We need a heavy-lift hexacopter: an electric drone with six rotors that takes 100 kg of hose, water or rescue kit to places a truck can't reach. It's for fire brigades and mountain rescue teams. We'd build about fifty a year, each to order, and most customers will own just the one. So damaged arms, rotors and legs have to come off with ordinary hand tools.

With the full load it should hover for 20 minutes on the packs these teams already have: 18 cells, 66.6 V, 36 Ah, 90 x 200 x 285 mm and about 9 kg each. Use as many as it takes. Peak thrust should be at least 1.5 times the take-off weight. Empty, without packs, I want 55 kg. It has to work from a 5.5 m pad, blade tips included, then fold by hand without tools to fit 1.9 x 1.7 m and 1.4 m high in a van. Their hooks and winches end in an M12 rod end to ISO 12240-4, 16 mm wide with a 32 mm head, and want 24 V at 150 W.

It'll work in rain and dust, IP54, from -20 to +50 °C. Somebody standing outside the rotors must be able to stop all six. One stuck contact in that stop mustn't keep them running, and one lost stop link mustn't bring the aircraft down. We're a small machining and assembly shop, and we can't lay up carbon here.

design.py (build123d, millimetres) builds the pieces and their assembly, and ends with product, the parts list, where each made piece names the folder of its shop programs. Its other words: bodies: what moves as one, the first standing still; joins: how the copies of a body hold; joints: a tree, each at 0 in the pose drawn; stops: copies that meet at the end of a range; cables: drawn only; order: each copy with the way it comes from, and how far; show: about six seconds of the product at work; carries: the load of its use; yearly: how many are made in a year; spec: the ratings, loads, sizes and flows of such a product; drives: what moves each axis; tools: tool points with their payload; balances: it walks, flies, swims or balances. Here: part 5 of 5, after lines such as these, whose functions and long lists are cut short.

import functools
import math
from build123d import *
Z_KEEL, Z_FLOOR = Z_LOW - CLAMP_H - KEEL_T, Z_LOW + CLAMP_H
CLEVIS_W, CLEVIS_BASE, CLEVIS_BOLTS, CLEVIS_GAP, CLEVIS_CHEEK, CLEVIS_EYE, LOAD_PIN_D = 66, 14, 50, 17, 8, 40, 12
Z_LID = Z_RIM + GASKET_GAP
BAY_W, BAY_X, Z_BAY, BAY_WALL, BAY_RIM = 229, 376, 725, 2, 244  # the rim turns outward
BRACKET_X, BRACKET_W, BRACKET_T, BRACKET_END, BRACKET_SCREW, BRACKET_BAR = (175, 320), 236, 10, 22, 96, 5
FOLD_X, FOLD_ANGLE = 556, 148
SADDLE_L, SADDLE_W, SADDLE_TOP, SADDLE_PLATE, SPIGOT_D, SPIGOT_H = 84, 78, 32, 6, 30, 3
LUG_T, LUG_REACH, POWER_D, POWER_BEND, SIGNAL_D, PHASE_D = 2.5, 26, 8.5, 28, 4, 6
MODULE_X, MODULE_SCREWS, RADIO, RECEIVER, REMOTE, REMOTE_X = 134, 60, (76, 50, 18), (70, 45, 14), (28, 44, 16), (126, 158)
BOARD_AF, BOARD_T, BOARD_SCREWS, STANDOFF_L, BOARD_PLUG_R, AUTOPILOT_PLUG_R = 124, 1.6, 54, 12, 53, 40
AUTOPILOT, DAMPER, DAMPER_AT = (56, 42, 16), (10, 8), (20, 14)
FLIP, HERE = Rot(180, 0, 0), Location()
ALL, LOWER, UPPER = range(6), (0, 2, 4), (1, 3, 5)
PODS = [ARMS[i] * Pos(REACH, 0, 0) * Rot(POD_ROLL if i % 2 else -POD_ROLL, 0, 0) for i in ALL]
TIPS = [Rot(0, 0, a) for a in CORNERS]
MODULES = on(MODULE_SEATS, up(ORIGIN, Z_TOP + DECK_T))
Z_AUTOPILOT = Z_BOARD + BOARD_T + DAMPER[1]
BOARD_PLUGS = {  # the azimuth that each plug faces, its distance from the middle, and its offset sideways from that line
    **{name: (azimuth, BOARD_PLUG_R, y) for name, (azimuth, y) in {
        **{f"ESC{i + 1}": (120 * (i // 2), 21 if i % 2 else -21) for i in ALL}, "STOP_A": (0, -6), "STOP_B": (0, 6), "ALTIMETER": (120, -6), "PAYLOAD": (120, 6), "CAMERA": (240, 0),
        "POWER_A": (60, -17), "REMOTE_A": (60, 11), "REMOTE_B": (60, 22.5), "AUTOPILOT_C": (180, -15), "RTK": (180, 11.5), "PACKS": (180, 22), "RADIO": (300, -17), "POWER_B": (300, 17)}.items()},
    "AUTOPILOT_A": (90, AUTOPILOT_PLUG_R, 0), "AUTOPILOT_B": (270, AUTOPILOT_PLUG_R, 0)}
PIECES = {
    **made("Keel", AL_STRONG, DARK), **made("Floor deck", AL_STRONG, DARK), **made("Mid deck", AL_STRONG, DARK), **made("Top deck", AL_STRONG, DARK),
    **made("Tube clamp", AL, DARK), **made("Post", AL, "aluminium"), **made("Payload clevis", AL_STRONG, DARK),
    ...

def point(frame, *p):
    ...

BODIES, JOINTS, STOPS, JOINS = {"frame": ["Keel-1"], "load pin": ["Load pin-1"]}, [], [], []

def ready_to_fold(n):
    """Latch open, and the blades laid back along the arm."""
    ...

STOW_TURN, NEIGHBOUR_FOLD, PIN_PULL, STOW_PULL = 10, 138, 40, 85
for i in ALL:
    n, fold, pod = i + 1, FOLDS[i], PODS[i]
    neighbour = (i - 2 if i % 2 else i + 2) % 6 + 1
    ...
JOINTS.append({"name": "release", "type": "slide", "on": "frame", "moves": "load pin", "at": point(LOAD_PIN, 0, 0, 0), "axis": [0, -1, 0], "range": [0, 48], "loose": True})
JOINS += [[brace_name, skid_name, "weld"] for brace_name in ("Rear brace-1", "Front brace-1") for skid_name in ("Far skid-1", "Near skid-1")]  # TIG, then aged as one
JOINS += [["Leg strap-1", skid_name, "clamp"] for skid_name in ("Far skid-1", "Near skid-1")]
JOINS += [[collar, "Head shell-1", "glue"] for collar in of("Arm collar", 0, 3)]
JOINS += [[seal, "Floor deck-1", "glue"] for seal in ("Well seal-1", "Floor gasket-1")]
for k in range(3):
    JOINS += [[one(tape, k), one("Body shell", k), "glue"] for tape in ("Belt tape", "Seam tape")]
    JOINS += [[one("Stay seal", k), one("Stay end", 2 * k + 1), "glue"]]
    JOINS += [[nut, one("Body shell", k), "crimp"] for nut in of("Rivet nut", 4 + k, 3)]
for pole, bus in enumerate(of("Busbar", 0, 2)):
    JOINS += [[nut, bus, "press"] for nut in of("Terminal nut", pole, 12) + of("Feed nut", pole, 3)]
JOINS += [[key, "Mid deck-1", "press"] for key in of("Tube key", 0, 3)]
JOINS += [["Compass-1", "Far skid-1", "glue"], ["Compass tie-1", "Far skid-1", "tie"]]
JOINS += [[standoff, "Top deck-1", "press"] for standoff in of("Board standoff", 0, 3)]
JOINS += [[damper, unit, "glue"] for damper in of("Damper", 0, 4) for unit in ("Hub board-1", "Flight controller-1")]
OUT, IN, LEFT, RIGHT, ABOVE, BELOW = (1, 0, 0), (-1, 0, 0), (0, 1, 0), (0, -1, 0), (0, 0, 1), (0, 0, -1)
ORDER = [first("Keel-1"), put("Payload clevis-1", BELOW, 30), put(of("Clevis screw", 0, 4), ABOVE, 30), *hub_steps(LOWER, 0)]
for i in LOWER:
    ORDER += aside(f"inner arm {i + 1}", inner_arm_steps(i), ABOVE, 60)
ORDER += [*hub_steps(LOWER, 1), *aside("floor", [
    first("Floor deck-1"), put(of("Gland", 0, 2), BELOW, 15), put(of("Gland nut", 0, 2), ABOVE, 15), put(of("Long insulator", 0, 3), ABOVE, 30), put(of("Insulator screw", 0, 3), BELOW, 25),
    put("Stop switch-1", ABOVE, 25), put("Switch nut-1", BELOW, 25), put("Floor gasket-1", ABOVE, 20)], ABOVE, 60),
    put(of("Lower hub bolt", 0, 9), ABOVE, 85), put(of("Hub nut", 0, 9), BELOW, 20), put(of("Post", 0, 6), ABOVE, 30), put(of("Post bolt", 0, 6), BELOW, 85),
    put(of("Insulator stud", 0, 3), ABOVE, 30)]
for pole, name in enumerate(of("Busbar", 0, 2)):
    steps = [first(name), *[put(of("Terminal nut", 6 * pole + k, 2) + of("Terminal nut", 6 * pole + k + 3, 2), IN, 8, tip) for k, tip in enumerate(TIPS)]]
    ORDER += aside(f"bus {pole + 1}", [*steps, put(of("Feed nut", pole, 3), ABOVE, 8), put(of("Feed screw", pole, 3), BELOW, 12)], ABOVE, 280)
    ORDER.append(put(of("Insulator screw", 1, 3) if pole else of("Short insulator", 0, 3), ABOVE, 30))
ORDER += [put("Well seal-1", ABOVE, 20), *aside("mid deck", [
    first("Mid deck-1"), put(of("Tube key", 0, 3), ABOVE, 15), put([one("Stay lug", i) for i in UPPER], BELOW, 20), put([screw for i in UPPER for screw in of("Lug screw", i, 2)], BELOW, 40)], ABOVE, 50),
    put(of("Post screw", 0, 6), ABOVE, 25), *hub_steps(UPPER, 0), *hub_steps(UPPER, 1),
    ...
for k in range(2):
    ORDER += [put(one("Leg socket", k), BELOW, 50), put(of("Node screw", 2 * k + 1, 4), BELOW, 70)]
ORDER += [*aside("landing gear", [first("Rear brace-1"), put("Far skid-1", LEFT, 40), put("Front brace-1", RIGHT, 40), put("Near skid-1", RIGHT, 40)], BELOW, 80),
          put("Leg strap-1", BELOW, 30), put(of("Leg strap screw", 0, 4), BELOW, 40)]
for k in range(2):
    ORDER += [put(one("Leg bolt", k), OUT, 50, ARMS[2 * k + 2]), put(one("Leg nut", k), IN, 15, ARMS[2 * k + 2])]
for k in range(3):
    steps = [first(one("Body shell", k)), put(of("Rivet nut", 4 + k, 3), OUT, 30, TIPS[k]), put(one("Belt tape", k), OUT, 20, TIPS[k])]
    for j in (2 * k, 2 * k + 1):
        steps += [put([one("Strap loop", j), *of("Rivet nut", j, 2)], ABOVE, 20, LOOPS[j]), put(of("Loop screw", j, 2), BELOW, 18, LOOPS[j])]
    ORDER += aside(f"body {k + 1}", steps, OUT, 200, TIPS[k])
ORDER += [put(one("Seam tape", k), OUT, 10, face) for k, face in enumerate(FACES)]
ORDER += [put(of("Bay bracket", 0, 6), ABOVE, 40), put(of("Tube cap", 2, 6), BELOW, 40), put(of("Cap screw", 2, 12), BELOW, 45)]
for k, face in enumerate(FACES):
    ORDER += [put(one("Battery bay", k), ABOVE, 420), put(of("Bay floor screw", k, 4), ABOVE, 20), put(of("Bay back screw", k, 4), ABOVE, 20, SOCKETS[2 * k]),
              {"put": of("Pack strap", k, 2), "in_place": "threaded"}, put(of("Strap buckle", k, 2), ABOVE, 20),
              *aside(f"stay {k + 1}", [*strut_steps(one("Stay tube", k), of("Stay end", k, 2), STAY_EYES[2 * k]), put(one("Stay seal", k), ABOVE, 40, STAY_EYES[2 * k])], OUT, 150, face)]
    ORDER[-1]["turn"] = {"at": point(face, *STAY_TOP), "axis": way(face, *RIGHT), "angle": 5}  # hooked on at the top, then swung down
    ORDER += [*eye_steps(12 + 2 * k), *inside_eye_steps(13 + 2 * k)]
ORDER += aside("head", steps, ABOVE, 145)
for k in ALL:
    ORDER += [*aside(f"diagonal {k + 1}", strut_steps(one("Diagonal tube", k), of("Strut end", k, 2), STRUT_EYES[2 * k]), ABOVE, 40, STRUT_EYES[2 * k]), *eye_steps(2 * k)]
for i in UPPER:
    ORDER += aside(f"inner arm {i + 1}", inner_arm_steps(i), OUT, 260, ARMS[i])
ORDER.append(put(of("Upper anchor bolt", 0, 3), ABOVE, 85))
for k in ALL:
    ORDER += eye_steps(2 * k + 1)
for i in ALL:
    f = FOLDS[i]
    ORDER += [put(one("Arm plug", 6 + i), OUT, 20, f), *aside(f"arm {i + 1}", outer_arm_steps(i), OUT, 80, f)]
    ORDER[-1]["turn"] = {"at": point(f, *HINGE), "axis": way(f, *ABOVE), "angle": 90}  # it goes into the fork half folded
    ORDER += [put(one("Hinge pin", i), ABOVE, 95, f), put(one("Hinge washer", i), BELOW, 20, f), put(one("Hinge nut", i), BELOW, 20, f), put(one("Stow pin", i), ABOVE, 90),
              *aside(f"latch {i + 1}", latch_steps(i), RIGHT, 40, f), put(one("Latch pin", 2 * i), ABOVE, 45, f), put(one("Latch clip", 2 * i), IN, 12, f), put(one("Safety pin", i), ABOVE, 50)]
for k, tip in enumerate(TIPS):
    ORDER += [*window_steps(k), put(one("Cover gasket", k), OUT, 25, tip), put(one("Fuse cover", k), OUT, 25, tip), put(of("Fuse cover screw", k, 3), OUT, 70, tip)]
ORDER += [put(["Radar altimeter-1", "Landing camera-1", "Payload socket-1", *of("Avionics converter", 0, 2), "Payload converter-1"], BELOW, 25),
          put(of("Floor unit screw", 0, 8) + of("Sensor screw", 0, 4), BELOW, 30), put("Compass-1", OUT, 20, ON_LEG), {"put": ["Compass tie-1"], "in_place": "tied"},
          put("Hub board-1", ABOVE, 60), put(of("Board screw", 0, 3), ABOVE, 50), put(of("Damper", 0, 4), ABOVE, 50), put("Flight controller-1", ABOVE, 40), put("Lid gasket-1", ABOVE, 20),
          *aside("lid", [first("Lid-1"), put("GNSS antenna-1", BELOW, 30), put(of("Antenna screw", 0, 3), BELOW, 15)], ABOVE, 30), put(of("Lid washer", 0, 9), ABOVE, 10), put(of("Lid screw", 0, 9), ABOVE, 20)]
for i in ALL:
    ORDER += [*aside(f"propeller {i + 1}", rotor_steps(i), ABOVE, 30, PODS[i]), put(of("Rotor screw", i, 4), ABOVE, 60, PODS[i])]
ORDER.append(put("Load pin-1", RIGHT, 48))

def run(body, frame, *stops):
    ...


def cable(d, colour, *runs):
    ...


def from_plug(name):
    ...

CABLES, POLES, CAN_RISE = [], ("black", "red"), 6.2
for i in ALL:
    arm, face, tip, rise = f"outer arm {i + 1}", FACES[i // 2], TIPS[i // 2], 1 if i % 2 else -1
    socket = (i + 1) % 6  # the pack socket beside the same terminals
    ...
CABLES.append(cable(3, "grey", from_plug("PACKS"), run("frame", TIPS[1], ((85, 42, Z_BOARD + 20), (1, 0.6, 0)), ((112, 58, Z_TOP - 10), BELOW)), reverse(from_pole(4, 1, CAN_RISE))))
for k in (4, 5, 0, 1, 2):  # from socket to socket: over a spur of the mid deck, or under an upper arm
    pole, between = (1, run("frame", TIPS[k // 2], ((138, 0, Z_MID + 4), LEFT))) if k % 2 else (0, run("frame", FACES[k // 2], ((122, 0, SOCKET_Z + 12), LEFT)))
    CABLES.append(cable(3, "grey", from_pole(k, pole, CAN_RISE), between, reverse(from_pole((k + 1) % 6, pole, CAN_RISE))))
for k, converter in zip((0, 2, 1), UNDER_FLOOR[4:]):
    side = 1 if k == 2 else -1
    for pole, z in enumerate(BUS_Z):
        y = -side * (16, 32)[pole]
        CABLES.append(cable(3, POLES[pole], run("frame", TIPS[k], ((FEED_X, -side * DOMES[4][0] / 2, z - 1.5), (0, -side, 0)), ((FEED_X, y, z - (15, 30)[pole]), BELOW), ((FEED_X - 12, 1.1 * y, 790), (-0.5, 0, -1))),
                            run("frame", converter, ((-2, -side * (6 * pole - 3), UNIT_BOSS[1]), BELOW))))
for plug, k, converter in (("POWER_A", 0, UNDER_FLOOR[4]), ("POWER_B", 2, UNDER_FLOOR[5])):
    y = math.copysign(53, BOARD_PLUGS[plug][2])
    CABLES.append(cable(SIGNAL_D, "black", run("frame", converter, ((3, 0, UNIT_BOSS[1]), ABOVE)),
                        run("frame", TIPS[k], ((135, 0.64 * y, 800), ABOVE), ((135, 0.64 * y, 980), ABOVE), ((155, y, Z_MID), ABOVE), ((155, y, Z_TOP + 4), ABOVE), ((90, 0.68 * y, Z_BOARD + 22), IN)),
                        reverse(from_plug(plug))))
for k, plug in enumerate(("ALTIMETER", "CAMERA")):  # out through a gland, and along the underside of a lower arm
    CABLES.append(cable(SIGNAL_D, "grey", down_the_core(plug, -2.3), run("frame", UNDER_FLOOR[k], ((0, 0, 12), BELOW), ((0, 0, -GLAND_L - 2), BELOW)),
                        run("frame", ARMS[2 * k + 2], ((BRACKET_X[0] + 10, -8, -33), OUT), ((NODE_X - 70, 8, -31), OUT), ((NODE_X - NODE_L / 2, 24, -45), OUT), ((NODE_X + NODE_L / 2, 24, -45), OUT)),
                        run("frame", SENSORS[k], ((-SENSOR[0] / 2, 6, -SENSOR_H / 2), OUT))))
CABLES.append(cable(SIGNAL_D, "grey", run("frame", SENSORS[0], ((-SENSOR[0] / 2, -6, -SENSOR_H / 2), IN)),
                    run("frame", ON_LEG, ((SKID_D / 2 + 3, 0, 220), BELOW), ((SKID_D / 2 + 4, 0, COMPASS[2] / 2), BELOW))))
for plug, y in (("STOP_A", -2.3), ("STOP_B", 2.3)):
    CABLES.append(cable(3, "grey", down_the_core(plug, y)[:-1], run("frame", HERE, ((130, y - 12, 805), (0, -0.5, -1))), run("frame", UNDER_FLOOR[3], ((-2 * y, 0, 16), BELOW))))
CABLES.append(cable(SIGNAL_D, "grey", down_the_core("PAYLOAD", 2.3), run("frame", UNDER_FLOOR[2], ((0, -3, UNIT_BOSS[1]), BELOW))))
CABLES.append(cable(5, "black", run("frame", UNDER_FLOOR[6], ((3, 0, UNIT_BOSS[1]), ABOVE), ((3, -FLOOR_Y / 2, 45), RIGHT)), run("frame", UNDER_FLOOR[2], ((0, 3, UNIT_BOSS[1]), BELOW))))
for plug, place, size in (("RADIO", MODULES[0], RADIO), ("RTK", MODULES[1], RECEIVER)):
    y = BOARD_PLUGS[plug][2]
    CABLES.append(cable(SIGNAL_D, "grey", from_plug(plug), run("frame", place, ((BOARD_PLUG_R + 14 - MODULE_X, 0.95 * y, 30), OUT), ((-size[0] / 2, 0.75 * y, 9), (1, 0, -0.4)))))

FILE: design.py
for plug, place, x in zip(("REMOTE_A", "REMOTE_B"), MODULES[2:], REMOTE_X):
    y = BOARD_PLUGS[plug][2]
    CABLES.append(cable(SIGNAL_D, "grey", from_plug(plug), run("frame", place, ((BOARD_PLUG_R + 16 - x, y, 33), OUT), ((-16, 0.7 * y, 32), OUT), ((0, 0.7 * y, REMOTE[2]), BELOW))))
for plug in ("AUTOPILOT_A", "AUTOPILOT_B"):
    CABLES.append(cable(SIGNAL_D, "grey", from_plug(plug), run("frame", Rot(0, 0, BOARD_PLUGS[plug][0]), ((AUTOPILOT[1] / 2, 0, Z_AUTOPILOT + 12), IN))))
CABLES.append(cable(SIGNAL_D, "grey", from_plug("AUTOPILOT_C"), run("frame", TIPS[1], ((AUTOPILOT[0] / 2, -12, Z_AUTOPILOT + 12), IN))))
CABLES.append(cable(3, "black", run("frame", MODULES[1], ((-20, -10, RECEIVER[2]), ABOVE)), run("frame", HERE, ((-85, 10, Z_LID - 14), OUT), ((-44, 4, Z_LID + 2), (1, 0, 1)))))

# ---------------------------------------------------------------- at work
NUMBERS = [i + 1 for i in ALL]
STOWED = {name: angle for n in NUMBERS for name, angle in ready_to_fold(n).items()}


def only(kind, angle=None):
    return {name: value if angle is None else angle for name, value in STOWED.items() if name.startswith(kind)}


def pins(kind, pull):
    return {f"{kind} {n}": pull for n in NUMBERS}


product = {
    "name": "Heavy-lift hexacopter, 100 kg payload",
    "yearly": 50,
    "pieces": PIECES,
    "bodies": BODIES,
    "joins": JOINS,
    "joints": JOINTS,
    "stops": STOPS,
    "drives": [{"joint": f"rotor {n}", "by": [f"Stator-{n}", f"Magnet ring-{n}"], "rated": 25, "peak": 42, "speed": 13500, "brake": False} for n in NUMBERS],
    "tools": [{"on": "Payload clevis-1", "at": [0, 0, Z_KEEL - CLEVIS_EYE], "payload_kg": 100}],
    "balances": True,
    "cables": CABLES,
    "order": ORDER,
    "show": [
        {"move": {f"rotor {n}": -1440 for n in NUMBERS}, "seconds": 2.5, "steady": True},
        {"move": {**pins("catch", PIN_PULL), **pins("stow", STOW_PULL)}, "seconds": 0.2},
        {"move": {**only("lever"), **only("blade"), **only("rotor", STOW_TURN - 1440)}, "seconds": 0.7},
        {"move": only("link"), "seconds": 0.4},
        {"move": {f"fold {n}": FOLD_ANGLE for n in NUMBERS}, "seconds": 1.2},
        {"move": pins("stow", 0), "seconds": 0.2},
        {"move": pins("stow", STOW_PULL), "seconds": 0.2},
        {"move": {f"fold {n}": 0 for n in NUMBERS}, "seconds": 1},
        {"move": only("link", 0), "seconds": 0.3},
        {"move": {**only("lever", 0), **only("blade", 0), **only("rotor", -1440)}, "seconds": 0.5},
        {"move": {**pins("catch", 0), **pins("stow", 0)}, "seconds": 0.2}],
    "carries": [{"on": ["Payload clevis-1"], "newtons": 981}],
    "spec": {"grams": 55000, "volts": 66.6, "watts": 31000, "ip": 54,
             "loads": [{"on": f"Motor base-{i + 1}", "newtons": 600, "way": [0, 0, 1], "at": point(PODS[i], 0, 0, SADDLE_TOP)} for i in (0, 1)]
             + [{"on": "Battery bay-1", "newtons": 180, "way": [0, 0, -1], "at": [sum(BRACKET_X) / 2, 0, Z_BAY]}]},
}
